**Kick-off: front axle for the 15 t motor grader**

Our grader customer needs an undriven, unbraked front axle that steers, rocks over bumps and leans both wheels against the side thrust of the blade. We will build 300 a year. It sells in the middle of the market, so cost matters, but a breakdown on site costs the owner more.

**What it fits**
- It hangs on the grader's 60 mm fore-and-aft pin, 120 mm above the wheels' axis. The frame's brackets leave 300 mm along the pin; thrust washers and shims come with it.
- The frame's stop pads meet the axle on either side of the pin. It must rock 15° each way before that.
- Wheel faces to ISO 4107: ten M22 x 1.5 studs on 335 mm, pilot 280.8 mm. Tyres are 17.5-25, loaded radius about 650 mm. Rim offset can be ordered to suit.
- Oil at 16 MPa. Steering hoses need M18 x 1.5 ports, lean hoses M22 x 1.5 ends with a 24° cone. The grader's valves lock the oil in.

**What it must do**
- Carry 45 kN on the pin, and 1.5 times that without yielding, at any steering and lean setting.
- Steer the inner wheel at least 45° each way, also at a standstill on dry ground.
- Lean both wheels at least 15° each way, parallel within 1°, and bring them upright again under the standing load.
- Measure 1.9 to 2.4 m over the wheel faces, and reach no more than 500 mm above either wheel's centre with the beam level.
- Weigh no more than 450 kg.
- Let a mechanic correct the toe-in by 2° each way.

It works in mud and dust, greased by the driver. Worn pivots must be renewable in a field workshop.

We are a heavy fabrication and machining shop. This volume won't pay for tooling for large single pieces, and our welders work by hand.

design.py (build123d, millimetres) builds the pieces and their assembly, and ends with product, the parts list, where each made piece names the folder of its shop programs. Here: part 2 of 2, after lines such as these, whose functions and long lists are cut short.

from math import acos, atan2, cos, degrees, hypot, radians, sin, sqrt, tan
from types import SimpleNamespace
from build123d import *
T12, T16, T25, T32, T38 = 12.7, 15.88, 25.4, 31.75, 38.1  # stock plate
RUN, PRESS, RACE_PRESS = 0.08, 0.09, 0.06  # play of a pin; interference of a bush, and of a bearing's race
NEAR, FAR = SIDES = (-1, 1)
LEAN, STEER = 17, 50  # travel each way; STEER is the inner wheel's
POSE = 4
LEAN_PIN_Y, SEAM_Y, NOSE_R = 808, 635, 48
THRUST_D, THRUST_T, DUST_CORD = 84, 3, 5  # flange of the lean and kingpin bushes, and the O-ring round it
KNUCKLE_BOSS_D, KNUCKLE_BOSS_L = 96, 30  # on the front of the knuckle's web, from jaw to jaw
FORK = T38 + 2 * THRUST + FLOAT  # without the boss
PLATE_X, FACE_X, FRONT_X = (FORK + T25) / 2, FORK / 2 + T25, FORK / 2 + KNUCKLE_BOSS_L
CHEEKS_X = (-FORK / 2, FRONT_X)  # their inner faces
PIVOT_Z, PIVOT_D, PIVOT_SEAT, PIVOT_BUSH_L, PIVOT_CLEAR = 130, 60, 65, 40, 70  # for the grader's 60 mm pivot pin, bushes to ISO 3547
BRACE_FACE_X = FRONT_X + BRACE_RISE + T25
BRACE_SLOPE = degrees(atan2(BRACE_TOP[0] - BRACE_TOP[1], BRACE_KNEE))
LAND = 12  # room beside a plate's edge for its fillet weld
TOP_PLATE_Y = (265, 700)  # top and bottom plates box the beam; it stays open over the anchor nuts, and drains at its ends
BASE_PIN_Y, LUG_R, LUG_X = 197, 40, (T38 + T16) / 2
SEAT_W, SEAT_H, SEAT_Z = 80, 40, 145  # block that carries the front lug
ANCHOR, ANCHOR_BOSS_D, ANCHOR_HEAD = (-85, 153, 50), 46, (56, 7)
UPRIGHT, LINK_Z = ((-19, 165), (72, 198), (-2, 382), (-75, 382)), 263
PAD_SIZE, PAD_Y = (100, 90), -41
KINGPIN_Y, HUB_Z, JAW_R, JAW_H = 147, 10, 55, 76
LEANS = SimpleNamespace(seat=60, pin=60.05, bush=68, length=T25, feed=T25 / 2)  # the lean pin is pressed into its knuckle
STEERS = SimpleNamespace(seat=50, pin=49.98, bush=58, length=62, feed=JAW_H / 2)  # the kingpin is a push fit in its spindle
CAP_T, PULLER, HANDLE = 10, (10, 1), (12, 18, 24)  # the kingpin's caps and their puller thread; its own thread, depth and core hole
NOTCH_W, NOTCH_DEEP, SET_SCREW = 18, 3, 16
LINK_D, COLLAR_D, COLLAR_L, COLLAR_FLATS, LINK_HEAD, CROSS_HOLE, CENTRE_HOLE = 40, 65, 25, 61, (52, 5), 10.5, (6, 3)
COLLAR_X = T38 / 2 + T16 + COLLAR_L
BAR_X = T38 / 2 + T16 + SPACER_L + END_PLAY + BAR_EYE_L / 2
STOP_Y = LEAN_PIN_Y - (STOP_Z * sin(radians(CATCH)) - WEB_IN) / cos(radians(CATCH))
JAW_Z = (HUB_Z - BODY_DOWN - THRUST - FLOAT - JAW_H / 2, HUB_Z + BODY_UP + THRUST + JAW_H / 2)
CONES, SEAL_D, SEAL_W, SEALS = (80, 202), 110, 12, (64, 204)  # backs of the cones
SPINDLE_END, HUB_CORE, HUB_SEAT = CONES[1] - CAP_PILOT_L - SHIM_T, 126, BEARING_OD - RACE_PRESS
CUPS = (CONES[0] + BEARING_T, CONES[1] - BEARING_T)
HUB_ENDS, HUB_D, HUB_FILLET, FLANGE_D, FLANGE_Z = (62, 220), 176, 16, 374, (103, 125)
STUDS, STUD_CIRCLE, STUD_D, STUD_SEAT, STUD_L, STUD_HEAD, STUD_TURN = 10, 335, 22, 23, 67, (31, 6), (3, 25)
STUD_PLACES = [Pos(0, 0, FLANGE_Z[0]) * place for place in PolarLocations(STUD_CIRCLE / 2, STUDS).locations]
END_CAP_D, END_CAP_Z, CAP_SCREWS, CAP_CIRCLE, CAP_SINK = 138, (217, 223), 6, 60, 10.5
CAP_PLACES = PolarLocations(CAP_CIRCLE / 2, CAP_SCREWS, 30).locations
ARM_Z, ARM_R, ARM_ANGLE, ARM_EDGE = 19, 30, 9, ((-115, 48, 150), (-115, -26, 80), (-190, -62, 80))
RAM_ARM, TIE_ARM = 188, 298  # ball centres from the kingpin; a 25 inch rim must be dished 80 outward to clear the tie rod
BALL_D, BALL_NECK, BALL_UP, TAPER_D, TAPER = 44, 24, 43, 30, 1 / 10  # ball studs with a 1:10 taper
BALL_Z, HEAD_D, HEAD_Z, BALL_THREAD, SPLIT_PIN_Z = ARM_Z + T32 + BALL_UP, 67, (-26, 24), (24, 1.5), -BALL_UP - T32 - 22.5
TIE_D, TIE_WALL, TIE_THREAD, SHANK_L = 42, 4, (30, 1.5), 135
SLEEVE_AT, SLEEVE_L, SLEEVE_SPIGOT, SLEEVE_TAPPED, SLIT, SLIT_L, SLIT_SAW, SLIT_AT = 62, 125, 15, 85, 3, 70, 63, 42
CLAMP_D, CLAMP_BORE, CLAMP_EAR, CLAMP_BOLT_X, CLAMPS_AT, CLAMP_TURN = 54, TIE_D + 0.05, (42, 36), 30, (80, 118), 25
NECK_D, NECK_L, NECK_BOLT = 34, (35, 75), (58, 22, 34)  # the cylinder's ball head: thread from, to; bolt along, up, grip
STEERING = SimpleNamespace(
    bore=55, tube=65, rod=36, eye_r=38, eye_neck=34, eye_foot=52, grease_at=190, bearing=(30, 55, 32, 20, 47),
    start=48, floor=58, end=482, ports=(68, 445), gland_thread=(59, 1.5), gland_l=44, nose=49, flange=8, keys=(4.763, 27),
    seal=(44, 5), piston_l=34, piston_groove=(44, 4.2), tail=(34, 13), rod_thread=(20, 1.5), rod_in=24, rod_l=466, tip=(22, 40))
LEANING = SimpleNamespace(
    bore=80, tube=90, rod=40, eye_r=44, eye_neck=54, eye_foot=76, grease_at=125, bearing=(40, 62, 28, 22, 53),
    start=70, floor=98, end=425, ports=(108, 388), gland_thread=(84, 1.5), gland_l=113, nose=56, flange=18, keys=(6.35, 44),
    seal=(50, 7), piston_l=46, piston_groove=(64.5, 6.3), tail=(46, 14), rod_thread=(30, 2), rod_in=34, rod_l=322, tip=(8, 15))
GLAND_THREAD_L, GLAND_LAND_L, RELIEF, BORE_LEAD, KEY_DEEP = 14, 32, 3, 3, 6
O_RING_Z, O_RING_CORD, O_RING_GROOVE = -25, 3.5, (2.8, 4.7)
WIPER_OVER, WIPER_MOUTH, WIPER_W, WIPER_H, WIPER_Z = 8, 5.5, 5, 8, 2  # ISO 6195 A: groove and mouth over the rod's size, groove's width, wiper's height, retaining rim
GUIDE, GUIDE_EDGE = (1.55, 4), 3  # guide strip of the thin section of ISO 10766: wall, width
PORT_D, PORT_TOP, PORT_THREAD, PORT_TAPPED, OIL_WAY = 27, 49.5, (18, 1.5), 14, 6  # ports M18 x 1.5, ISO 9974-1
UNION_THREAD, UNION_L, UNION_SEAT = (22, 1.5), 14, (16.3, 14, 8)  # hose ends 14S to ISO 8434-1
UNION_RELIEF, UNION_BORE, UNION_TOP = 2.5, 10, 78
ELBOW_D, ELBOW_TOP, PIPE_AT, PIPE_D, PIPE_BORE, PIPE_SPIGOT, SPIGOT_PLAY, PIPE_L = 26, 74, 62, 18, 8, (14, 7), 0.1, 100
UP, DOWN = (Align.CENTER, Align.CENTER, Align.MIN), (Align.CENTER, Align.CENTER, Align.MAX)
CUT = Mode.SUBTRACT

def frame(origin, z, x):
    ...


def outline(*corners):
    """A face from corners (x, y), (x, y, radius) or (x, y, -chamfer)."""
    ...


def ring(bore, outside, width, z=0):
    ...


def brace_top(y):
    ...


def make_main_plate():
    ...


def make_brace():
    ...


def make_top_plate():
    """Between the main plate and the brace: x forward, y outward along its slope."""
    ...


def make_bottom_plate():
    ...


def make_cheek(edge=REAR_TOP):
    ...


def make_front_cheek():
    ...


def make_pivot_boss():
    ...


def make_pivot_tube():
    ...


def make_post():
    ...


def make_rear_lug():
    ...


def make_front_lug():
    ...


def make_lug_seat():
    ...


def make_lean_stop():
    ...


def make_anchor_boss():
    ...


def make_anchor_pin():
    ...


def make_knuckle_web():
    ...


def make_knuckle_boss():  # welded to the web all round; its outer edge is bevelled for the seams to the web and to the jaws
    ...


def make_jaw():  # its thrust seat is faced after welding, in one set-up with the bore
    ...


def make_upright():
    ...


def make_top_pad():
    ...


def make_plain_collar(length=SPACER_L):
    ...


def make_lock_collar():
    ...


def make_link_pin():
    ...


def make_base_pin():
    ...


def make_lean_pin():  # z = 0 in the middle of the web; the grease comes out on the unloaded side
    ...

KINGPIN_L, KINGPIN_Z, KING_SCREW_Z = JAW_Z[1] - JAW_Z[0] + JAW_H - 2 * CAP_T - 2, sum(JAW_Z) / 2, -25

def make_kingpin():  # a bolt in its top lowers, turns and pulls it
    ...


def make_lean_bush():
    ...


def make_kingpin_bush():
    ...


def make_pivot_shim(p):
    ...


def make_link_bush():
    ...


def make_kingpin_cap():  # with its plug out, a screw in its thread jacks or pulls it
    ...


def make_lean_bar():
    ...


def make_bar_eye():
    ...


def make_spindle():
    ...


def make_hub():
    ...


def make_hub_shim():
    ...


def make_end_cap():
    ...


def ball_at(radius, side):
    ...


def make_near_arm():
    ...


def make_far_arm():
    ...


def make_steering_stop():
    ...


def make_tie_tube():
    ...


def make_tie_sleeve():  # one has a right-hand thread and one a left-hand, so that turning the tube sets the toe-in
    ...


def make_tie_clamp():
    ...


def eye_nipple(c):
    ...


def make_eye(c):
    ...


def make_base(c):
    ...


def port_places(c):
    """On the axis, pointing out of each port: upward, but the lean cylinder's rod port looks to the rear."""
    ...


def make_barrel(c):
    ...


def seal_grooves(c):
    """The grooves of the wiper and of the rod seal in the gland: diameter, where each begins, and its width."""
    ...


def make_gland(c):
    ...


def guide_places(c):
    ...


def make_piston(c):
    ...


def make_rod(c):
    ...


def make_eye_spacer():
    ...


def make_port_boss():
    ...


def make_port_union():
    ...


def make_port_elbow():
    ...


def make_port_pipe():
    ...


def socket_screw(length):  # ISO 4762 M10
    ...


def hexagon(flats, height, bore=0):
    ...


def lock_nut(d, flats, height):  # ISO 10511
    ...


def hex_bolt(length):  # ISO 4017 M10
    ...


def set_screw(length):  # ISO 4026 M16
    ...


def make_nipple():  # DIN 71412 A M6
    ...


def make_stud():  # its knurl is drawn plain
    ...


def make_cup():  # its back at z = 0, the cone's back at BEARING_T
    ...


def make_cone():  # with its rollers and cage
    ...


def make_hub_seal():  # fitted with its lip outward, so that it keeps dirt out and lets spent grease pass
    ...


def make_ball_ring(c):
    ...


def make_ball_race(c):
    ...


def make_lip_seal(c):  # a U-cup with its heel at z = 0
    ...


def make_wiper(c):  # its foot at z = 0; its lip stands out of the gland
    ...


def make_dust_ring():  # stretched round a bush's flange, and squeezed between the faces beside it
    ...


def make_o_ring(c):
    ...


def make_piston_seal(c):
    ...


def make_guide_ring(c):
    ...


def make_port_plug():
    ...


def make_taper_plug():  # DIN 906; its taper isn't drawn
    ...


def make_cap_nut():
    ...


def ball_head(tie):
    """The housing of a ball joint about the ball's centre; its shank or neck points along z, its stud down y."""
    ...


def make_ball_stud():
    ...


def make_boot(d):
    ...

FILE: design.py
def make_slotted_nut():  # DIN 935 M24 x 1.5
    with BuildPart() as nut:
        add(hexagon(36, 19))
        Cylinder(17, 27, align=UP)
        Hole(BALL_THREAD[0] / 2)
        with Locations(*[Location((0, 0, 23), (0, 0, turn)) for turn in (0, 60, 120)]):
            Box(36, 5.5, 8, mode=CUT)
    return nut.part


def make_split_pin():  # ISO 1234 5 x 50, along x, its legs opened
    with BuildPart() as pin:
        with BuildSketch():
            with Locations((-22, 0)):
                Circle(4.5)
                Circle(2.6, mode=CUT)
            for s in SIDES:
                add(outline(*[(x, s * y) for x, y in ((-19.5, 0.1), (21, 0.1), (28, 9.7), (26.5, 10.8), (20, 2), (-19.5, 2))]))
        extrude(amount=1.4, both=True)
    return pin.part


# ---- Where things stand

X, Y, Z = Vector(1, 0, 0), Vector(0, 1, 0), Vector(0, 0, 1)
BEAM = Pos(0, 0, (KINGPIN_Y + FLANGE_Z[1]) * sin(radians(POSE)) + (FLANGE_D / 2 - HUB_Z) * cos(radians(POSE)))


def knuckle(s):
    return BEAM * Pos(0, s * LEAN_PIN_Y, 0) * Rot(-POSE, 0, 0)


def top_plate(s):
    first = TOP_PLATE_Y[0]
    return BEAM * Pos(0, s * first, brace_top(first) - LAND) * Rot(-s * BRACE_SLOPE, 0, 0) * frame((0, 0, -T12 / 2), s * Z, X)


def kingpin(s):
    return knuckle(s) * Pos(0, s * KINGPIN_Y, HUB_Z)


def stub(s):
    return kingpin(s) * frame((0, 0, 0), s * Y, -s * X)


def hub_place(s):
    return stub(s) * Rot(0, 0, -STUD_TURN[s > 0])


def flat(s, x, y=0, z=0):
    """For a plate across the grader, drawn outward and up."""
    return frame((x, s * y, z), s * X, s * Y)


def fore(x, y=0, z=0, way=1, up=Z):
    """For a round piece along the grader, with its y upward or as given."""
    return frame((x, y, z), way * X, up.cross(way * X))


def ball(s, radius):
    return kingpin(s) * Pos(*ball_at(radius, s), BALL_Z)


def anchor(s):
    return BEAM * Pos(ANCHOR[0], s * ANCHOR[1], ANCHOR[2])


def aim(start, end):
    """From one place toward another, with y upward."""
    along = (end.position - start.position).normalized()
    return frame(start.position, along, Z.cross(along))


def link(s):
    return knuckle(s) * Pos(0, 0, LINK_Z)


def cup(s, k):
    return stub(s) * Pos(0, 0, CUPS[k]) * Rot(180 * (1 - k), 0, 0)


def tie_end(s):
    return aim(ball(s, TIE_ARM), ball(-s, TIE_ARM))


def tie_clamp(s, along):
    return tie_end(s) * Pos(0, 0, along) * Rot(0, 0, s * (90 + CLAMP_TURN))


def ram_head(s):
    return aim(ball(s, RAM_ARM), anchor(s))


def outer_lock():
    """How far the outer wheel has turned when the inner one is on its stop."""
    pulled = (kingpin(FAR) * Rot(0, 0, STEER) * Pos(*ball_at(TIE_ARM, FAR), BALL_Z)).position
    x, y, z = (kingpin(NEAR).inverse() * Pos(pulled)).position
    reach = (TIE_ARM ** 2 + x * x + y * y + (z - BALL_Z) ** 2 - TIE_L ** 2) / (2 * TIE_ARM * hypot(x, y))
    return round(degrees(atan2(y, x) + acos(reach)) - 180 + ARM_ANGLE, 2)


def lean_at(rod_z):
    """How far the wheels lean toward the far side when the lean piston's front stands there."""
    pins, across = rod_z + LEANING.rod_l + LEANING.eye_neck, LEAN_PIN_Y - BASE_PIN_Y
    reach = hypot(across, LINK_Z)
    return round(degrees(atan2(across, LINK_Z) - acos((reach ** 2 + LINK_Z ** 2 - pins ** 2) / (2 * reach * LINK_Z))), 2)


LEAN_RANGE = [POSE - lean_at(z) for z in (LEANING.floor + LEANING.tail[1] + LEANING.piston_l, LEANING.end - LEANING.gland_l)]
BASE_PIN = BEAM * Pos(0, -BASE_PIN_Y, LINK_Z)
TIE_L = (ball(NEAR, TIE_ARM).position - ball(FAR, TIE_ARM).position).length
RAMS = [aim(anchor(s), ball(s, RAM_ARM)) for s in SIDES]
RAM_RODS = [ram_head(s) * Rot(0, 180, 0) * Pos(0, 0, -NECK_L[0] - STEERING.rod_l) for s in SIDES]
LEAN_RAM = aim(BASE_PIN, link(NEAR))
LEAN_HEAD = aim(link(NEAR), BASE_PIN)
LEAN_ROD = LEAN_HEAD * Rot(0, 180, 0) * Pos(0, 0, -LEANING.eye_neck - LEANING.rod_l)
EYE = frame((0, 0, 0), -X, Z)
LEAN_PORTS = [LEAN_RAM * place for place in port_places(LEANING)]
PIPE = LEAN_PORTS[1] * frame((0, 0, PIPE_AT), -X, Y)
BAR = Pos((link(NEAR).position + link(FAR).position) / 2)
LOCKS = [*[link(s) * fore(-COLLAR_X, up=-Y) for s in SIDES], BASE_PIN * fore(-COLLAR_X)]  # the locked ends of the link pins
LEAN_BUSHES = [BEAM * fore(x, s * LEAN_PIN_Y, way=way, up=Y) for s in SIDES for way, x in zip(SIDES, CHEEKS_X)]
KING_BUSHES = [knuckle(s) * frame((0, s * KINGPIN_Y, z - way * JAW_H / 2), way * Z, X) for s in SIDES for z, way in zip(JAW_Z, SIDES)]
BALLS = [ball(s, radius) for s in SIDES for radius in (RAM_ARM, TIE_ARM)]
UNDER_ARM = Pos(0, 0, -BALL_UP - T32) * Rot(180, 0, 0)
CLAMPS = [(s, tie_clamp(s, along)) for s in SIDES for along in CLAMPS_AT]

if __name__ == "__main__":
    S, L = STEERING, LEANING
    nipple, nut, ball_stud = make_nipple(), lock_nut(10, 16, 8.4), make_ball_stud()

    def copies(piece, places):
        return [place * piece for place in places]

    assembly = Compound(children=[
        BEAM * flat(FAR, -PLATE_X) * make_main_plate(),  # Main plate-1
        BEAM * flat(FAR, FRONT_X) * make_brace(),  # Brace-1
        *copies(make_top_plate(), map(top_plate, SIDES)),  # Top plate
        BEAM * make_bottom_plate(),  # Bottom plate-1
        *copies(make_cheek(), [BEAM * flat(s, -PLATE_X, LEAN_PIN_Y) for s in SIDES]),  # Cheek
        *copies(make_front_cheek(), [BEAM * flat(s, FRONT_X + T25 / 2, LEAN_PIN_Y) for s in SIDES]),  # Front cheek
        BEAM * fore(-FORK / 2, 0, PIVOT_Z) * make_pivot_tube(),  # Pivot tube-1
        *copies(make_pivot_boss(), [BEAM * fore(-FACE_X, 0, PIVOT_Z, -1), BEAM * fore(BRACE_FACE_X, 0, PIVOT_Z)]),  # Pivot boss
        *copies(ring(PIVOT_D, PIVOT_SEAT + PRESS, PIVOT_BUSH_L), [BEAM * fore(-FACE_X - T38, 0, PIVOT_Z), BEAM * fore(BRACE_FACE_X + T38, 0, PIVOT_Z, -1)]),  # Pivot bush
        BEAM * flat(FAR, -LUG_X) * make_post(),  # Post-1
        BEAM * flat(NEAR, -LUG_X) * make_rear_lug(),  # Rear lug-1
        BASE_PIN * flat(NEAR, LUG_X) * make_front_lug(),  # Front lug-1
        BEAM * fore(-FORK / 2, -BASE_PIN_Y, SEAT_Z) * make_lug_seat(),  # Lug seat-1
        *copies(make_lean_stop(), [BEAM * frame((0, s * (STOP_Y - T25 / 2), 0), -Y, X) for s in SIDES]),  # Lean stop
        *copies(make_anchor_boss(), [anchor(s) * fore(-FACE_X - ANCHOR[0], way=-1) for s in SIDES]),  # Anchor boss
        *copies(make_anchor_pin(), [anchor(s) * fore(-S.bearing[2] / 2, way=-1) for s in SIDES]),  # Anchor pin
        *copies(ring(25, 44, 4), [anchor(s) * fore(-ANCHOR[0] - FORK / 2) for s in SIDES]),  # Anchor washer
        *copies(lock_nut(24, 36, 21.5), [anchor(s) * fore(4 - ANCHOR[0] - FORK / 2) for s in SIDES]),  # Anchor nut
        *copies(make_lean_bush(), LEAN_BUSHES),  # Lean bush

        *copies(make_pivot_shim(LEANS), LEAN_BUSHES),  # Lean shim
        *copies(dust_ring := make_dust_ring(), LEAN_BUSHES),  # Lean dust ring

        *copies(make_knuckle_web(), [knuckle(s) * flat(s, 0) for s in SIDES]),  # Knuckle web
        *copies(make_knuckle_boss(), [knuckle(s) * flat(s, (T38 + KNUCKLE_BOSS_L) / 2) for s in SIDES]),  # Knuckle boss
        *copies(make_jaw(), [knuckle(s) * frame((0, s * KINGPIN_Y, z), s * Z, X) for s in SIDES for z in JAW_Z]),  # Jaw
        *copies(make_upright(), [knuckle(s) * flat(s, x * LUG_X) for s in SIDES for x in SIDES]),  # Upright
        *copies(make_top_pad(), [knuckle(s) * Pos(0, s * PAD_Y, UPRIGHT[2][1]) for s in SIDES]),  # Top pad
        *copies(make_lock_collar(), [lock * Pos(0, 0, COLLAR_L) * Rot(0, 180, 0) for lock in LOCKS]),  # Lock collar
        *copies(make_plain_collar(), [link(s) * fore(COLLAR_X - COLLAR_L) for s in SIDES]),  # Plain collar

        *copies(make_lean_pin(), [knuckle(s) * fore(0, up=s * Y) for s in SIDES]),  # Lean pin
        *copies(set_screw(30), [knuckle(s) * frame((0, s * (LEANS.pin / 2 - NOTCH_DEEP + 30), 0), s * Y, X) for s in SIDES]),  # Lean pin screw
        *copies(nipple, [knuckle(s) * fore(x + way * T25, way=way) for s in SIDES for way, x in zip(SIDES, CHEEKS_X)]),  # Lean pin nipple
        *copies(make_kingpin_bush(), KING_BUSHES),  # Kingpin bush
        *copies(make_pivot_shim(STEERS), KING_BUSHES),  # Kingpin shim
        *copies(dust_ring, KING_BUSHES),  # Kingpin dust ring
        *copies(make_kingpin_cap(), [bush * Pos(0, 0, JAW_H) * Rot(180, 0, 0) for bush in KING_BUSHES]),  # Kingpin cap
        *copies(make_taper_plug(), [bush * Pos(0, 0, JAW_H) for bush in KING_BUSHES]),  # Cap plug
        *copies(nipple, [knuckle(s) * fore(-JAW_R, s * KINGPIN_Y, z, -1) for s in SIDES for z in JAW_Z]),  # Jaw nipple
        *copies(make_link_pin(), LOCKS[:2]),  # Link pin
        LOCKS[2] * make_base_pin(),  # Base pin-1
        *copies(socket_screw(75), [lock * frame((0, COLLAR_FLATS / 2, COLLAR_L / 2), Y, X) for lock in LOCKS]),  # Cross bolt
        *copies(nut, [lock * frame((0, -COLLAR_FLATS / 2, COLLAR_L / 2), -Y, X) for lock in LOCKS]),  # Cross nut
        BAR * flat(FAR, BAR_X) * make_lean_bar(),  # Lean bar-1
        *copies(make_bar_eye(), [BAR * fore(BAR_X, s * LEAN_PIN_Y) for s in SIDES]),  # Bar eye
        *copies(make_link_bush(), [BAR * fore(BAR_X, s * LEAN_PIN_Y) for s in SIDES]),  # Link bush
        *copies(nipple, [BAR * Pos(BAR_X, s * LEAN_PIN_Y, COLLAR_D / 2) for s in SIDES]),  # Bar nipple

        *copies(make_spindle(), map(stub, SIDES)),  # Spindle
        kingpin(NEAR) * Pos(0, 0, ARM_Z) * make_near_arm(),  # Near arm-1
        kingpin(FAR) * Pos(0, 0, ARM_Z) * make_far_arm(),  # Far arm-1
        *copies(make_steering_stop(), [kingpin(s) * frame((0, 0, ARM_Z + T32 + T12 / 2), s * Z, X) for s in SIDES]),  # Steering stop
        *copies(make_kingpin(), [kingpin(s) * frame((0, 0, KINGPIN_Z - HUB_Z), Z, s * Y) for s in SIDES]),  # Kingpin
        *copies(set_screw(25), [stub(s) * fore(STEERS.pin / 2 - NOTCH_DEEP + 25, KING_SCREW_Z) for s in SIDES]),  # Kingpin screw
        hub_place(NEAR) * (hub := make_hub()),  # Near hub-1
        hub_place(FAR) * hub,  # Far hub-1
        *copies(make_stud(), [hub_place(NEAR) * place for place in STUD_PLACES]),  # Near stud
        *copies(make_stud(), [hub_place(FAR) * place for place in STUD_PLACES]),  # Far stud
        *copies(make_cup(), [cup(s, k) for s in SIDES for k in (0, 1)]),  # Bearing cup
        *copies(make_cone(), [cup(s, k) for s in SIDES for k in (0, 1)]),  # Bearing cone
        *copies(make_hub_seal(), [stub(s) * Pos(0, 0, SEALS[k] + (1 - k) * SEAL_W) * Rot(180 * (1 - k), 0, 0) for s in SIDES for k in (0, 1)]),  # Hub seal
        *copies(make_hub_shim(), [stub(s) * Pos(0, 0, SPINDLE_END) for s in SIDES]),  # Hub shim
        *copies(make_end_cap(), map(stub, SIDES)),  # End cap
        *copies(socket_screw(35), [stub(s) * Pos(0, 0, END_CAP_Z[1] - CAP_SINK) * place for s in SIDES for place in CAP_PLACES]),  # Cap screw
        *copies(nipple, [stub(s) * Pos(0, 0, END_CAP_Z[1] - CAP_SINK) for s in SIDES]),  # Hub nipple

        *copies(ball_stud, BALLS[::2]),  # Ram ball stud
        *copies(ball_stud, BALLS[1::2]),  # Tie ball stud
        *copies(make_boot(58), BALLS[::2]),  # Ram boot
        *copies(make_boot(42), BALLS[1::2]),  # Tie boot
        *copies(make_slotted_nut(), [place * UNDER_ARM for place in BALLS[::2]]),  # Ram nut
        *copies(make_slotted_nut(), [place * UNDER_ARM for place in BALLS[1::2]]),  # Tie nut
        *copies(make_split_pin(), [place * Pos(0, 0, SPLIT_PIN_Z) for place in BALLS]),  # Split pin
        tie_end(NEAR) * (tie_head := ball_head(True)),  # Near tie head-1
        tie_end(FAR) * tie_head,  # Far tie head-1
        tie_end(NEAR) * make_tie_tube(),  # Tie tube-1
        tie_clamp(NEAR, SLEEVE_AT) * Rot(0, 180, 0) * (sleeve := make_tie_sleeve()),  # Right-hand sleeve-1
        tie_clamp(FAR, SLEEVE_AT) * Rot(0, 180, 0) * sleeve,  # Left-hand sleeve-1
        *copies(make_tie_clamp(), [place for s, place in CLAMPS]),  # Tie clamp
        *copies(hex_bolt(50), [place * fore(s * CLAMP_EAR[1] / 2, CLAMP_BOLT_X, way=s) for s, place in CLAMPS]),  # Clamp bolt
        *copies(nut, [place * fore(-s * CLAMP_EAR[1] / 2, CLAMP_BOLT_X, way=-s) for s, place in CLAMPS]),  # Clamp nut
        *copies(ball_head(False), map(ram_head, SIDES)),  # Ram head
        *copies(hex_bolt(50), [ram_head(s) * fore(-s * NECK_BOLT[2] / 2, NECK_BOLT[1], NECK_BOLT[0], -s) for s in SIDES]),  # Neck bolt
        *copies(nut, [ram_head(s) * fore(s * NECK_BOLT[2] / 2, NECK_BOLT[1], NECK_BOLT[0], s) for s in SIDES]),  # Neck nut

        *copies(make_eye(S), [ram * EYE for ram in RAMS]),  # Steering eye
        *copies(make_ball_race(S), [ram * EYE for ram in RAMS]),  # Steering race
        *copies(make_ball_ring(S), [anchor(s) * fore(0) for s in SIDES]),  # Steering ball ring
        *copies(nipple, [ram * EYE * eye_nipple(S) for ram in RAMS]),  # Steering nipple
        *copies(make_base(S), RAMS),  # Steering base
        *copies(make_barrel(S), RAMS),  # Steering barrel
        *copies(make_port_boss(), [ram * place for ram in RAMS for place in port_places(S)]),  # Port boss
        *copies(make_port_plug(), [ram * place * Pos(0, 0, PORT_TOP) for ram in RAMS for place in port_places(S)]),  # Port plug
        *copies(make_gland(S), [ram * Pos(0, 0, S.end) for ram in RAMS]),  # Steering gland
        *copies(make_o_ring(S), [ram * Pos(0, 0, S.end + O_RING_Z) for ram in RAMS]),  # Steering O-ring
        *copies(make_wiper(S), [ram * Pos(0, 0, S.end + seal_grooves(S)[0][1]) for ram in RAMS]),  # Steering wiper
        *copies(make_lip_seal(S), [ram * Pos(0, 0, S.end + sum(seal_grooves(S)[1][1:])) * Rot(180, 0, 0) for ram in RAMS]),  # Steering rod seal
        *copies(make_rod(S), RAM_RODS),  # Steering rod
        *copies(make_piston(S), RAM_RODS),  # Steering piston
        *copies(make_piston_seal(S), [rod * Pos(0, 0, -S.piston_l / 2) for rod in RAM_RODS]),  # Steering piston seal
        *copies(make_guide_ring(S), [rod * Pos(0, 0, z) for rod in RAM_RODS for z in guide_places(S)]),  # Steering guide ring

        *copies(make_eye(L), [LEAN_RAM * EYE, LEAN_HEAD * EYE]),  # Lean eye
        *copies(make_ball_race(L), [LEAN_RAM * EYE, LEAN_HEAD * EYE]),  # Lean race
        *copies(make_ball_ring(L), [LEAN_RAM * EYE, LEAN_HEAD * EYE]),  # Lean ball ring
        *copies(make_eye_spacer(), [pin * fore(x * (L.bearing[2] / 2 + 0.25), way=x) for pin in (BASE_PIN, link(NEAR)) for x in SIDES]),  # Eye spacer
        *copies(nipple, [end * EYE * eye_nipple(L) for end in (LEAN_RAM, LEAN_HEAD)]),  # Lean nipple
        LEAN_RAM * make_base(L),  # Lean base-1
        LEAN_RAM * make_barrel(L),  # Lean barrel-1
        LEAN_PORTS[0] * make_port_union(),  # Port union-1
        LEAN_PORTS[0] * Pos(0, 0, UNION_TOP) * make_cap_nut(),  # Cap nut-1
        LEAN_PORTS[1] * make_port_elbow(),  # Port elbow-1
        PIPE * make_port_pipe(),  # Port pipe-1
        PIPE * Pos(0, 0, PIPE_L) * make_cap_nut(),  # Dust cap-1
        LEAN_RAM * Pos(0, 0, L.end) * make_gland(L),  # Lean gland-1
        LEAN_RAM * Pos(0, 0, L.end + O_RING_Z) * make_o_ring(L),  # Lean O-ring-1
        LEAN_RAM * Pos(0, 0, L.end + seal_grooves(L)[0][1]) * make_wiper(L),  # Lean wiper-1
        LEAN_RAM * Pos(0, 0, L.end + sum(seal_grooves(L)[1][1:])) * Rot(180, 0, 0) * make_lip_seal(L),  # Lean rod seal-1
        LEAN_ROD * make_rod(L),  # Lean rod-1
        LEAN_ROD * make_piston(L),  # Lean piston-1
        LEAN_ROD * Pos(0, 0, -L.piston_l / 2) * make_piston_seal(L),  # Lean piston seal-1
        *copies(make_guide_ring(L), [LEAN_ROD * Pos(0, 0, z) for z in guide_places(L)]),  # Lean guide ring
    ])

    YELLOW, S355 = "#eca50c paint", "structural steel S355"
    NAMES = {NEAR: "near", FAR: "far"}

    def made(material, finish, *names, **more):
        return {name: {"folder": name.lower().replace(" ", "_").replace("-", "_"), "material": material, "finish": finish, **more} for name in names}

    def bought(what, finish, *names, material="steel", **more):
        return {name: {"bought": what, "finish": finish, "material": material, **more} for name in names}

    def thread(male, size, start, end):
        return {"male": male, "d": size[0], "pitch": size[1], "from": [0, 0, start], "to": [0, 0, end]}

    def cylinder_pieces(name, c, bearing):
        seal = f"{c.rod} x {c.seal[0]} x {c.seal[1]}"
        tip = [thread(True, (c.tip[0], 1.5), c.rod_l - c.tip[1] + RELIEF, c.rod_l)] if c is S else []
        return {
            **made(S355, YELLOW, f"{name} eye", f"{name} base"),
            **made(S355, YELLOW, f"{name} barrel", threads=[thread(False, c.gland_thread, c.end - GLAND_THREAD_L, c.end)]),
            **made("ductile iron", YELLOW, f"{name} gland", threads=[thread(True, c.gland_thread, -GLAND_THREAD_L, -RELIEF)]),
            **made("steel C45", "steel", f"{name} piston", threads=[thread(False, c.rod_thread, -c.rod_in, 0)]),
            **made("steel C45", "chrome", f"{name} rod", threads=[thread(True, c.rod_thread, -c.rod_in, -RELIEF), *tip]),
            **bought(f"spherical plain bearing {bearing}", "blackened steel", f"{name} race", f"{name} ball ring", material="bearing steel 100Cr6"),
            **bought(f"U-cup rod seal {seal}, PU, 400 bar", "blue", f"{name} rod seal", material="polyurethane rubber"),
            **bought(f"rod wiper ISO 6195 A, {c.rod} x {c.rod + WIPER_OVER} x {WIPER_W} / {WIPER_H}, nbr", "black rubber", f"{name} wiper", material="rubber NBR"),
            **bought(f"O-ring {c.bore - 6} x {O_RING_CORD}, nbr 90 Shore A", "black rubber", f"{name} O-ring", material="rubber NBR"),
            **bought(f"piston seal ISO 7425-1, bore {c.bore}, 400 bar", "black rubber", f"{name} piston seal", material="rubber NBR"),
            **bought(f"guide strip ISO 10766, {GUIDE[1]} x {GUIDE[0]}, cut to a split ring for bore {c.bore}", "brown plastic", f"{name} guide ring", material="PTFE", flexible=True)}  # its cut isn't drawn

    def of(s, *names, each=1):
        """The copies of these pieces on one side."""
        return [f"{name}-{(s > 0) * each + k + 1}" for name in names for k in range(each)]

    def both(*names, each=1):
        return of(NEAR, *names, each=each) + of(FAR, *names, each=each)

    def joined(how, first, others):
        return [[first, other, how] for other in others]

    def pairs(how, firsts, seconds):
        return [[a, b, how] for a, b in zip(firsts, seconds)]

    def way(place, axis=Z):
        return (place * Pos(axis)).position - place.position

    def put(copies, source, travel):
        return {"put": copies if isinstance(copies, list) else [copies], "from": source, "travel": travel}

    def group(name, first, *steps):
        return {"group": name, "steps": [{"put": first if isinstance(first, list) else [first]}, *steps]}

    def opened(*copies):
        return [{"put": [copy], "in_place": "opened"} for copy in copies]

    def hinge(name, on, moves, place, axis, **more):
        return {"name": name, "type": "hinge", "on": on, "moves": moves, "at": place.position, "axis": axis, **more}

    def cylinder_steps(name, n, ram, ports, rod_steps=(), last_steps=()):
        """Builds copy n of a cylinder: the barrel is welded, then gland and piston go on the rod and all into the barrel."""
        out, across, tag = way(ram), way(ram, X), f"{name} {n}"
        eye, race, ball_ring, nip, base, barrel, gland, o_ring, wiper, rod_seal, rod, piston, piston_seal = [f"{name} {part}-{n}" for part in (
            "eye", "race", "ball ring", "nipple", "base", "barrel", "gland", "O-ring", "wiper", "rod seal", "rod", "piston", "piston seal")]
        return [
            group(f"{tag} gland", gland, *opened(rod_seal, wiper, o_ring)),
            group(f"{tag} piston", piston, *opened(piston_seal, f"{name} guide ring-{2 * n - 1}", f"{name} guide ring-{2 * n}")),
            group(f"{tag} rod", rod, *rod_steps, put(f"@{tag} gland", -out if name == "Lean" else out, 520), put(f"@{tag} piston", -out, 40)),
            group(tag, barrel, put(base, -out, 40), put(eye, -out, 20), *ports, put([race, ball_ring], across, 45),
                  put(nip, way(ram * EYE * eye_nipple(L if name == "Lean" else S)), 10), put(f"@{tag} rod", out, 420), *last_steps)]

    UPWARD = way(knuckle(FAR))
    ARM = {NEAR: "Near arm-1", FAR: "Far arm-1"}
    HUB = {NEAR: "Near hub-1", FAR: "Far hub-1"}
    TIE_HEAD = {NEAR: "Near tie head-1", FAR: "Far tie head-1"}
    SLEEVE = {NEAR: "Right-hand sleeve-1", FAR: "Left-hand sleeve-1"}
    BARREL_PARTS = ("eye", "race", "nipple", "base", "barrel", "gland", "O-ring", "wiper", "rod seal")
    ROD_PARTS = ("rod", "piston", "piston seal")

    bodies = {
        "beam": ["Main plate-1"],
        "lean bar": ["Lean bar-1", *both("Bar eye", "Link bush", "Bar nipple")],
        "lean barrel": [*[f"Lean {part}-1" for part in BARREL_PARTS], "Port union-1", "Cap nut-1", "Port elbow-1", "Port pipe-1", "Dust cap-1"],
        "lean rod": [*[f"Lean {part}-1" for part in ROD_PARTS], *both("Lean guide ring"), *of(FAR, "Lean eye", "Lean race", "Lean nipple")],
        "tie rod": ["Tie tube-1", *TIE_HEAD.values(), *SLEEVE.values(), *both("Tie clamp", "Clamp bolt", "Clamp nut", each=2)]}
    # Welds are MAG, fillets of 10 mm leg on plate, 16 at the jaws' sides and 4 to 6 on tube; their beads aren't drawn
    # Cheeks, steering arms and the lean rod are welded right through their bevels: the root is gouged from the second side, the seam dressed flush and crack-tested
    # The steering eyes are welded in their bevels and dressed flush, so that they swing clear of the anchor pins' heads
    joins = [
        *joined("weld", "Main plate-1", ["Pivot tube-1", "Pivot boss-1", "Post-1", "Rear lug-1", "Lug seat-1", *both("Cheek", "Anchor boss", "Top plate")]),
        *joined("weld", "Brace-1", ["Pivot tube-1", "Pivot boss-2", *both("Front cheek", "Top plate")]),
        *pairs("weld", both("Top plate", "Top plate"), both("Cheek", "Front cheek")), *joined("weld", "Bottom plate-1", ["Main plate-1", "Brace-1", *both("Cheek", "Front cheek")]),
        ["Lug seat-1", "Front lug-1", "weld"], ["Rear lug-1", "Lock collar-3", "weld"],
        *joined("weld", "Lean bar-1", both("Bar eye")), *joined("weld", "Tie tube-1", SLEEVE.values()),
        *joined("weld", "Lean barrel-1", ["Lean base-1", "Port union-1", "Port elbow-1"]), ["Port elbow-1", "Port pipe-1", "weld"],
        *pairs("weld", both("Lean eye"), ["Lean base-1", "Lean rod-1"]),
        *pairs("weld", both("Steering base"), both("Steering eye")), *pairs("weld", both("Steering base"), both("Steering barrel")),
        *pairs("press", both("Pivot boss", "Bar eye", "Lean eye", "Steering eye"), both("Pivot bush", "Link bush", "Lean race", "Steering race")),
        *joined("press", "Lean gland-1", ["Lean wiper-1", "Lean O-ring-1"]), *pairs("press", both("Steering gland", "Steering gland"), both("Steering wiper", "Steering O-ring")),
        ["Lean piston-1", "Lean piston seal-1", "press"], *pairs("press", both("Steering piston"), both("Steering piston seal")),
        *pairs("press", both("Ram ball stud", "Tie ball stud"), both("Ram boot", "Tie boot")),
        *pairs("press", both("Jaw", "Jaw", "Lean bush", "Kingpin bush", each=2), both("Kingpin bush", "Kingpin cap", "Lean dust ring", "Kingpin dust ring", each=2)),
        *pairs("press", both("Cheek", "Front cheek"), both("Lean bush", each=2)), *pairs("press", both("Knuckle web", "Knuckle boss"), both("Lean pin", "Lean pin"))]
    # Oil trapped by the grader's valves holds lean and steering; the steering cylinders are cross-connected by its hoses.
    joints = [
        hinge("lean", "beam", "near knuckle", knuckle(NEAR), X, range=LEAN_RANGE, after={"steer": 0}, holds_by="load"),
        hinge("far lean", "beam", "far knuckle", knuckle(FAR), X),
        hinge("lean bar", "near knuckle", "lean bar", link(NEAR), X),
        hinge("lean barrel", "beam", "lean barrel", BASE_PIN, X),
        {"name": "lean stroke", "type": "slide", "on": "lean barrel", "moves": "lean rod", "at": LEAN_ROD.position, "axis": way(LEAN_RAM)},
        hinge("steer", "near knuckle", "near spindle", kingpin(NEAR), UPWARD, range=[-STEER, outer_lock()], after={"lean": 0}, holds_by="load"),
        hinge("far steer", "far knuckle", "far spindle", kingpin(FAR), UPWARD),
        {"name": "tie rod", "type": "ball", "on": "near spindle", "moves": "tie rod", "at": ball(NEAR, TIE_ARM).position, "axis": way(tie_end(NEAR))}]

    loops = [
        {"between": ["lean bar", "far knuckle"], "at": link(FAR).position, "axis": X},
        {"between": ["lean rod", "near knuckle"], "at": link(NEAR).position, "axis": X},
        {"between": ["tie rod", "far spindle"], "at": ball(FAR, TIE_ARM).position, "type": "ball"}]
    order = [
        {"put": ["Main plate-1"]}, put(both("Cheek"), -X, 40), put("Pivot tube-1", X, 20), put("Lug seat-1", X, 20), put("Front lug-1", X, 20), put(both("Top plate"), X, 20),
        group("brace", "Brace-1", put(both("Front cheek"), X, 40)), put("@brace", X, 200),
        put("Pivot boss-1", -X, 20), put("Pivot boss-2", X, 20), put(["Post-1", "Rear lug-1"], Z, 30), put("Lock collar-3", -X, 20), put(both("Anchor boss"), -X, 20),
        put(both("Lean stop"), Z, 130), put("Bottom plate-1", -Z, 100), put("Pivot bush-1", -X, 45), put("Pivot bush-2", X, 45),
        *[{"put": [bush], "path": [-x * (T25 + 1) * X, s * 120 * Y]} for s in SIDES for x, bush in zip(SIDES, of(s, "Lean bush", each=2))],
        *opened(*both("Lean dust ring", each=2)),
        *cylinder_steps("Lean", 1, LEAN_RAM, [put("Port union-1", way(LEAN_PORTS[0]), 20), put("Port elbow-1", way(LEAN_PORTS[1]), 20), put("Port pipe-1", way(PIPE), 20)],
                        [put("Lean eye-2", way(LEAN_RAM), 20), put(["Lean race-2", "Lean ball ring-2"], X, 45), put("Lean nipple-2", way(LEAN_HEAD * EYE * eye_nipple(L)), 10)]),
        put("@Lean 1", Z, 200), put("Cap nut-1", Z, 15), put("Dust cap-1", way(PIPE), 15),
        put(["Eye spacer-1", "Eye spacer-2"], Z, 90), put("Base pin-1", -X, 110), put("Cross bolt-3", Z, 80), put("Cross nut-3", -Z, 18)]
    tie_steps = []

    for s, ram, rod in zip(SIDES, RAMS, RAM_RODS):
        side, n, out, along = NAMES[s], 1 + (s > 0), way(stub(s)), way(tie_end(s))
        jaws, uprights, bushes, caps, cups, cones, seals, split_pins, bosses, plugs, clamps, clamp_bolts, clamp_nuts = [of(s, name, each=2) for name in (
            "Jaw", "Upright", "Kingpin bush", "Kingpin cap", "Bearing cup", "Bearing cone", "Hub seal", "Split pin", "Port boss", "Port plug", "Tie clamp", "Clamp bolt", "Clamp nut")]
        studs, screws = of(NEAR, f"{side.title()} stud", each=STUDS), of(s, "Cap screw", each=CAP_SCREWS)
        bodies[f"{side} knuckle"] = [*of(s, "Knuckle web", "Knuckle boss", "Top pad", "Lock collar", "Plain collar", "Lean pin", "Lean pin screw", "Link pin", "Cross bolt", "Cross nut"),
                                     *jaws, *uprights, *bushes, *caps, *of(s, "Kingpin shim", "Kingpin dust ring", "Cap plug", "Jaw nipple", "Lean pin nipple", each=2),
                                     *["Lean ball ring-2", "Eye spacer-3", "Eye spacer-4"] * (s == NEAR)]
        bodies[f"{side} spindle"] = [*of(s, "Spindle", "Steering stop", "Kingpin", "Kingpin screw", "Hub shim", "End cap", "Hub nipple", "Ram ball stud", "Tie ball stud", "Ram boot", "Tie boot", "Ram nut", "Tie nut"),
                                     ARM[s], *cones, *screws, *split_pins]
        bodies[f"{side} hub"] = [HUB[s], *studs, *cups, *seals]
        bodies[f"{side} barrel"] = [*of(s, *[f"Steering {part}" for part in BARREL_PARTS]), *bosses, *plugs]
        bodies[f"{side} rod"] = [*of(s, *[f"Steering {part}" for part in ROD_PARTS], "Ram head", "Neck bolt", "Neck nut"), *of(s, "Steering guide ring", each=2)]
        joins += [*joined("weld", f"Lean stop-{n}", of(s, "Cheek", "Front cheek")), *joined("weld", f"Knuckle web-{n}", [*of(s, "Knuckle boss"), *jaws, *uprights]), *joined("weld", f"Top pad-{n}", uprights),
                  *joined("weld", f"Knuckle boss-{n}", jaws), *pairs("weld", uprights, of(s, "Lock collar", "Plain collar")), *joined("weld", ARM[s], of(s, "Spindle", "Steering stop")),
                  *joined("weld", f"Steering barrel-{n}", bosses), *joined("press", HUB[s], studs + cups + seals), *joined("clamp", SLEEVE[s], [*clamps, TIE_HEAD[s]]),
                  [f"Ram head-{n}", f"Steering rod-{n}", "clamp"]]
        joints += [hinge(f"{side} wheel", f"{side} spindle", f"{side} hub", stub(s), s * out),
                   {"name": f"{side} barrel", "type": "ball", "on": "beam", "moves": f"{side} barrel", "at": ram.position, "axis": way(ram)},
                   {"name": f"{side} stroke", "type": "slide", "on": f"{side} barrel", "moves": f"{side} rod", "at": rod.position, "axis": way(ram)}]
        loops += [{"between": [f"{side} rod", f"{side} spindle"], "at": ball(s, RAM_ARM).position, "type": "ball"}]
        order += [
            group(f"{side} knuckle", f"Knuckle web-{n}", put(f"Knuckle boss-{n}", X, 20), put(jaws, out, 20), put(uprights[0], -X, 20), put(uprights[1], X, 20), put(f"Top pad-{n}", UPWARD, 20),
                  put(f"Lock collar-{n}", -X, 20), put(f"Plain collar-{n}", X, 20),
                  *[{"put": [bush], "path": [-k * JAW_H * UPWARD, 150 * out]} for k, bush in zip(SIDES, bushes)], *opened(*of(s, "Kingpin dust ring", each=2)), put(of(s, "Jaw nipple", each=2), -X, 10)),
            *[put(shim, -x * X, 10) for x, shim in zip(SIDES, of(s, "Lean shim", each=2))],  # shims stick to their flanges with grease until the pin is in
            put(f"@{side} knuckle", out, 200), put(f"Lean pin-{n}", -X, 130), put(f"Lean pin screw-{n}", out, 45), *[put(copy, x * X, 10) for x, copy in zip(SIDES, of(s, "Lean pin nipple", each=2))],
            group(f"{side} spindle", f"Spindle-{n}", put(ARM[s], -X, 20), put(f"Steering stop-{n}", UPWARD, 20)),
            *[put(shim, -k * UPWARD, 10) for k, shim in zip(SIDES, of(s, "Kingpin shim", each=2))],
            put(f"@{side} spindle", out, 150), put(f"Kingpin-{n}", UPWARD, KINGPIN_L + 15), put(f"Kingpin screw-{n}", -s * X, 30),
            *[put(copy, k * UPWARD, 12) for lids in (caps, of(s, "Cap plug", each=2)) for k, copy in zip(SIDES, lids)],
            group(f"{side} hub", HUB[s], put(studs, -out, STUD_L + 5), put([cups[0], cones[0]], -out, 50), put([cups[1], cones[1]], out, 50), put(seals[0], -out, 20), put(seals[1], out, 20)),
            put(f"@{side} hub", out, 150), put(f"Hub shim-{n}", out, 30), put(f"End cap-{n}", out, 30), put(screws, out, 50), put(f"Hub nipple-{n}", out, 20),
            *cylinder_steps("Steering", n, ram, [put(bosses, way(ram, Y), 20)], last_steps=[
                put(plugs, way(ram, Y), 15), put(of(s, "Ram head", "Ram ball stud", "Ram boot"), way(ram), 45),
                put(f"Neck bolt-{n}", -s * way(ram_head(s), X), 55), put(f"Neck nut-{n}", s * way(ram_head(s), X), 20)]),
            put(f"@Steering {n}", UPWARD, 80), put(f"Ram nut-{n}", -UPWARD, 35), put(split_pins[0], -X, 55),
            put(f"Anchor pin-{n}", -X, 120), *[{"put": [copy], "path": [40 * X, -s * 55 * Y, 300 * Z]} for copy in of(s, "Anchor washer", "Anchor nut")]]
        bolt_way = way(tie_clamp(s, 0), X)
        tie_steps += [put(clamps[1], -along, 75), put(clamps[0], -along, 35), put([TIE_HEAD[s], *of(s, "Tie ball stud", "Tie boot")], -along, 80),
                      put(clamp_bolts, s * bolt_way, 60), put(clamp_nuts, -s * bolt_way, 22)]

    order += [
        group("lean bar", "Lean bar-1", put(both("Bar eye"), X, 45), put(both("Link bush"), -X, 45), put(both("Bar nipple"), Z, 10)),
        put("@lean bar", X, 60), put(["Eye spacer-3", "Eye spacer-4"], way(stub(NEAR)), 90), put(both("Link pin"), X, 165), put(both("Cross bolt"), way(stub(NEAR)), 80), put(both("Cross nut"), way(stub(FAR)), 18),
        group("tie rod", "Tie tube-1", *[put(SLEEVE[s], -way(tie_end(s)), 20) for s in SIDES], *tie_steps),
        put("@tie rod", UPWARD, 70), put(both("Tie nut"), -UPWARD, 35), put(["Split pin-2", "Split pin-4"], -X, 55)]

    WHEEL_STUD, stud_thread = "wheel stud M22 x 1.5 x 67, knurled, class 10.9", [thread(True, (STUD_D, 1.5), 24, STUD_L)]
    SLOTTED_NUT, nut_thread = "slotted nut DIN 935 M24 x 1.5", [thread(False, BALL_THREAD, 0, 19)]
    RAM_JOINT, TIE_JOINT = "hydraulic cylinder ball joint M22 x 1.5, taper 1:10, 30", "tie rod end M30 x 1.5, right and left hand, taper 1:10, 30"
    ball_thread = [thread(True, BALL_THREAD, SPLIT_PIN_Z - 7, 3 - BALL_UP - T32)]

    product = {
        "name": "Motor grader front axle with steering and wheel lean",
        "yearly": 300,
        "part_of": "motor grader",
        "stands": False,
        "mounted": both("Pivot bush"),
        "pieces": {
            **made(S355, YELLOW, "Main plate", "Brace", "Top plate", "Pivot tube", "Pivot boss", "Post", "Rear lug", "Front lug", "Lug seat", "Lean stop", "Anchor boss",
                   "Knuckle web", "Knuckle boss", "Jaw", "Upright", "Top pad", "Lock collar", "Plain collar", "Lean bar", "Bar eye", "Steering stop",
                   "Tie tube", "Right-hand sleeve", "Left-hand sleeve", "Tie clamp", "Port boss", "Port union", "Port elbow", "Port pipe"),
            **made("structural steel S690QL", YELLOW, "Bottom plate", "Cheek", "Front cheek"),  # preheated for welding
            **made(S355, YELLOW, "Kingpin cap", threads=[thread(False, PULLER, 0, CAP_T)]),
            **made("alloy steel 42CrMo4", YELLOW, "Spindle", "Near arm", "Far arm", "Anchor pin"),  # 30 HRC: spindle and arm are hardened and tempered after welding, the pin's bar is bought so
            **made(S355, "zinc steel", "Eye spacer"), **made("steel DC01", "steel", "Hub shim"), **made("spring steel", "steel", "Lean shim", "Kingpin shim"),
            **made("case-hardening steel 16MnCr5", "ground steel", "Lean pin", "Kingpin", "Link pin", "Base pin"),
            **made("phosphor bronze", "bronze", "Lean bush", "Kingpin bush", "Link bush"),
            **made("ductile iron", "#14171d paint", "Near hub", folder="hub"), **made("ductile iron", YELLOW, "Far hub", folder="hub"),
            **made("steel C45", "#14171d paint", "End cap"),
            **cylinder_pieces("Steering", S, "GEH30ES, 30 x 55 x 32"), **cylinder_pieces("Lean", L, "GE40ES, 40 x 62 x 28"),
            **bought("wrapped bush ISO 3547, 60 x 65 x 40", "dark grey paint", "Pivot bush", material="mild steel strip with sintered bronze and PTFE lining"),
            **bought("tapered roller bearing ISO 355 32018 X, 90 x 140 x 32", "ground steel", "Bearing cup", "Bearing cone", material="bearing steel 100Cr6"),
            **bought("rotary shaft seal 110 x 140 x 12, type A, nbr", "black rubber", "Hub seal", material="rubber NBR"),
            **bought(f"O-ring {THRUST_D - 2} x {DUST_CORD}, nbr", "black rubber", "Lean dust ring", "Kingpin dust ring", material="rubber NBR"),
            **bought("taper screw plug DIN906 M10x1, steel, hexagon socket 5", YELLOW, "Cap plug", threads=[thread(True, PULLER, -8, 0)]),
            # The studs are pressed into the hub, and their threads take the grader's wheel nuts
            **bought(WHEEL_STUD, "grey zinc steel", "Near stud", hosted=True, threads=stud_thread), **bought(WHEEL_STUD, YELLOW, "Far stud", hosted=True, threads=stud_thread),
            **bought(RAM_JOINT, "zinc steel", "Ram head", threads=[thread(False, (S.tip[0], 1.5), *NECK_L)]),
            **bought(RAM_JOINT, "blackened steel", "Ram ball stud", threads=ball_thread),
            **bought(RAM_JOINT, "black rubber", "Ram boot", material="rubber CR"),
            **bought(TIE_JOINT, YELLOW, *[name[:-2] for name in TIE_HEAD.values()], threads=[thread(True, TIE_THREAD, 50, SHANK_L)]),
            **bought(TIE_JOINT, "blackened steel", "Tie ball stud", threads=ball_thread),
            **bought(TIE_JOINT, "black rubber", "Tie boot", material="rubber CR"),
            **bought(SLOTTED_NUT, YELLOW, "Ram nut", threads=nut_thread), **bought(SLOTTED_NUT, "blackened steel", "Tie nut", threads=nut_thread),
            **bought("opened split pin ISO1234 5 x 50", "blackened steel", "Split pin", material="mild steel", set=True),  # it goes in straight, and its legs are bent apart
            **bought("cone-head grease nipple M6 x 1", "zinc steel", "Lean pin nipple", "Jaw nipple", "Bar nipple", "Hub nipple", "Steering nipple", "Lean nipple", threads=[thread(True, (6, 1), -5.5, 0)]),
            **bought("port plug M18 x 1.5 with seal", YELLOW, "Port plug", threads=[thread(True, PORT_THREAD, -12, 0)]),
            **bought("blanking cap nut M22 x 1.5", YELLOW, "Cap nut", threads=[thread(False, UNION_THREAD, -10, 0)]),
            **bought("dust cap M22 x 1.5", "#6f7fd8 plastic", "Dust cap", material="HDPE", threads=[thread(False, UNION_THREAD, -10, 0)]),
            **{name: {"bought": size, "finish": finish} for name, size, finish in (
                ("Cross bolt", "ISO4762 M10x75", "blackened steel"), ("Cross nut", "ISO7040 M10", "blackened steel"), ("Cap screw", "ISO4762 M10x35", "blackened steel"),
                ("Clamp bolt", "ISO4017 M10x50", YELLOW), ("Clamp nut", "ISO7040 M10", YELLOW), ("Neck bolt", "ISO4017 M10x50", "zinc steel"), ("Neck nut", "ISO7040 M10", "zinc steel"),
                ("Lean pin screw", "ISO4026 M16x30", "blackened steel"), ("Kingpin screw", "ISO4026 M16x25", "blackened steel"),
                ("Anchor nut", "ISO10511 M24x2", YELLOW), ("Anchor washer", "ISO7089 M24", YELLOW))}},
        "bodies": bodies,
        "joins": joins,
        "joints": joints,
        "loops": loops,
        "stops": [{"joint": "lean", "at": LEAN_RANGE[0], "between": ["Lean piston-1", "Lean base-1"]}, {"joint": "lean", "at": LEAN_RANGE[1], "between": ["Lean piston-1", "Lean gland-1"]},
                  {"joint": "steer", "at": -STEER, "between": ["Steering stop-1", "Knuckle web-1"]}, {"joint": "steer", "at": outer_lock(), "between": ["Steering stop-2", "Knuckle web-2"]}],
        "order": order,
        "show": [{"move": {"steer": steer, "lean": POSE + lean, "near wheel": 120 * k, "far wheel": 120 * k}, "seconds": 1.1}
                 for k, (steer, lean) in enumerate([(-STEER, 0), (-STEER, LEAN), (41, LEAN), (41, -LEAN), (-STEER, -LEAN), (0, -POSE)], 1)],
        "carries": [{"on": list(HUB.values()), "newtons": 45000, "way": [0, 0, 1]}],
        "spec": {
            "size": [None, 2350, None],
            "mates": [[hub, f"PCD {STUD_CIRCLE}"] for hub in HUB.values()],
            # Each way leads from a port to one side of a piston; plugs and caps close the ports until the hoses are fitted
            "flows": [{"of": "hydraulic oil", "bar": 160, "bore": OIL_WAY, "in": (port * Pos(0, 0, c.tube / 2 + 3)).position, "out": (port * Pos(0, 0, c.bore / 2 - 1.5)).position}
                      for ram, c in ((LEAN_RAM, L), *[(ram, S) for ram in RAMS]) for port in [ram * place for place in port_places(c)]],
            "loads": [{"in": barrel, "bar": 160} for barrel in ("Lean barrel-1", *both("Steering barrel"))]}}
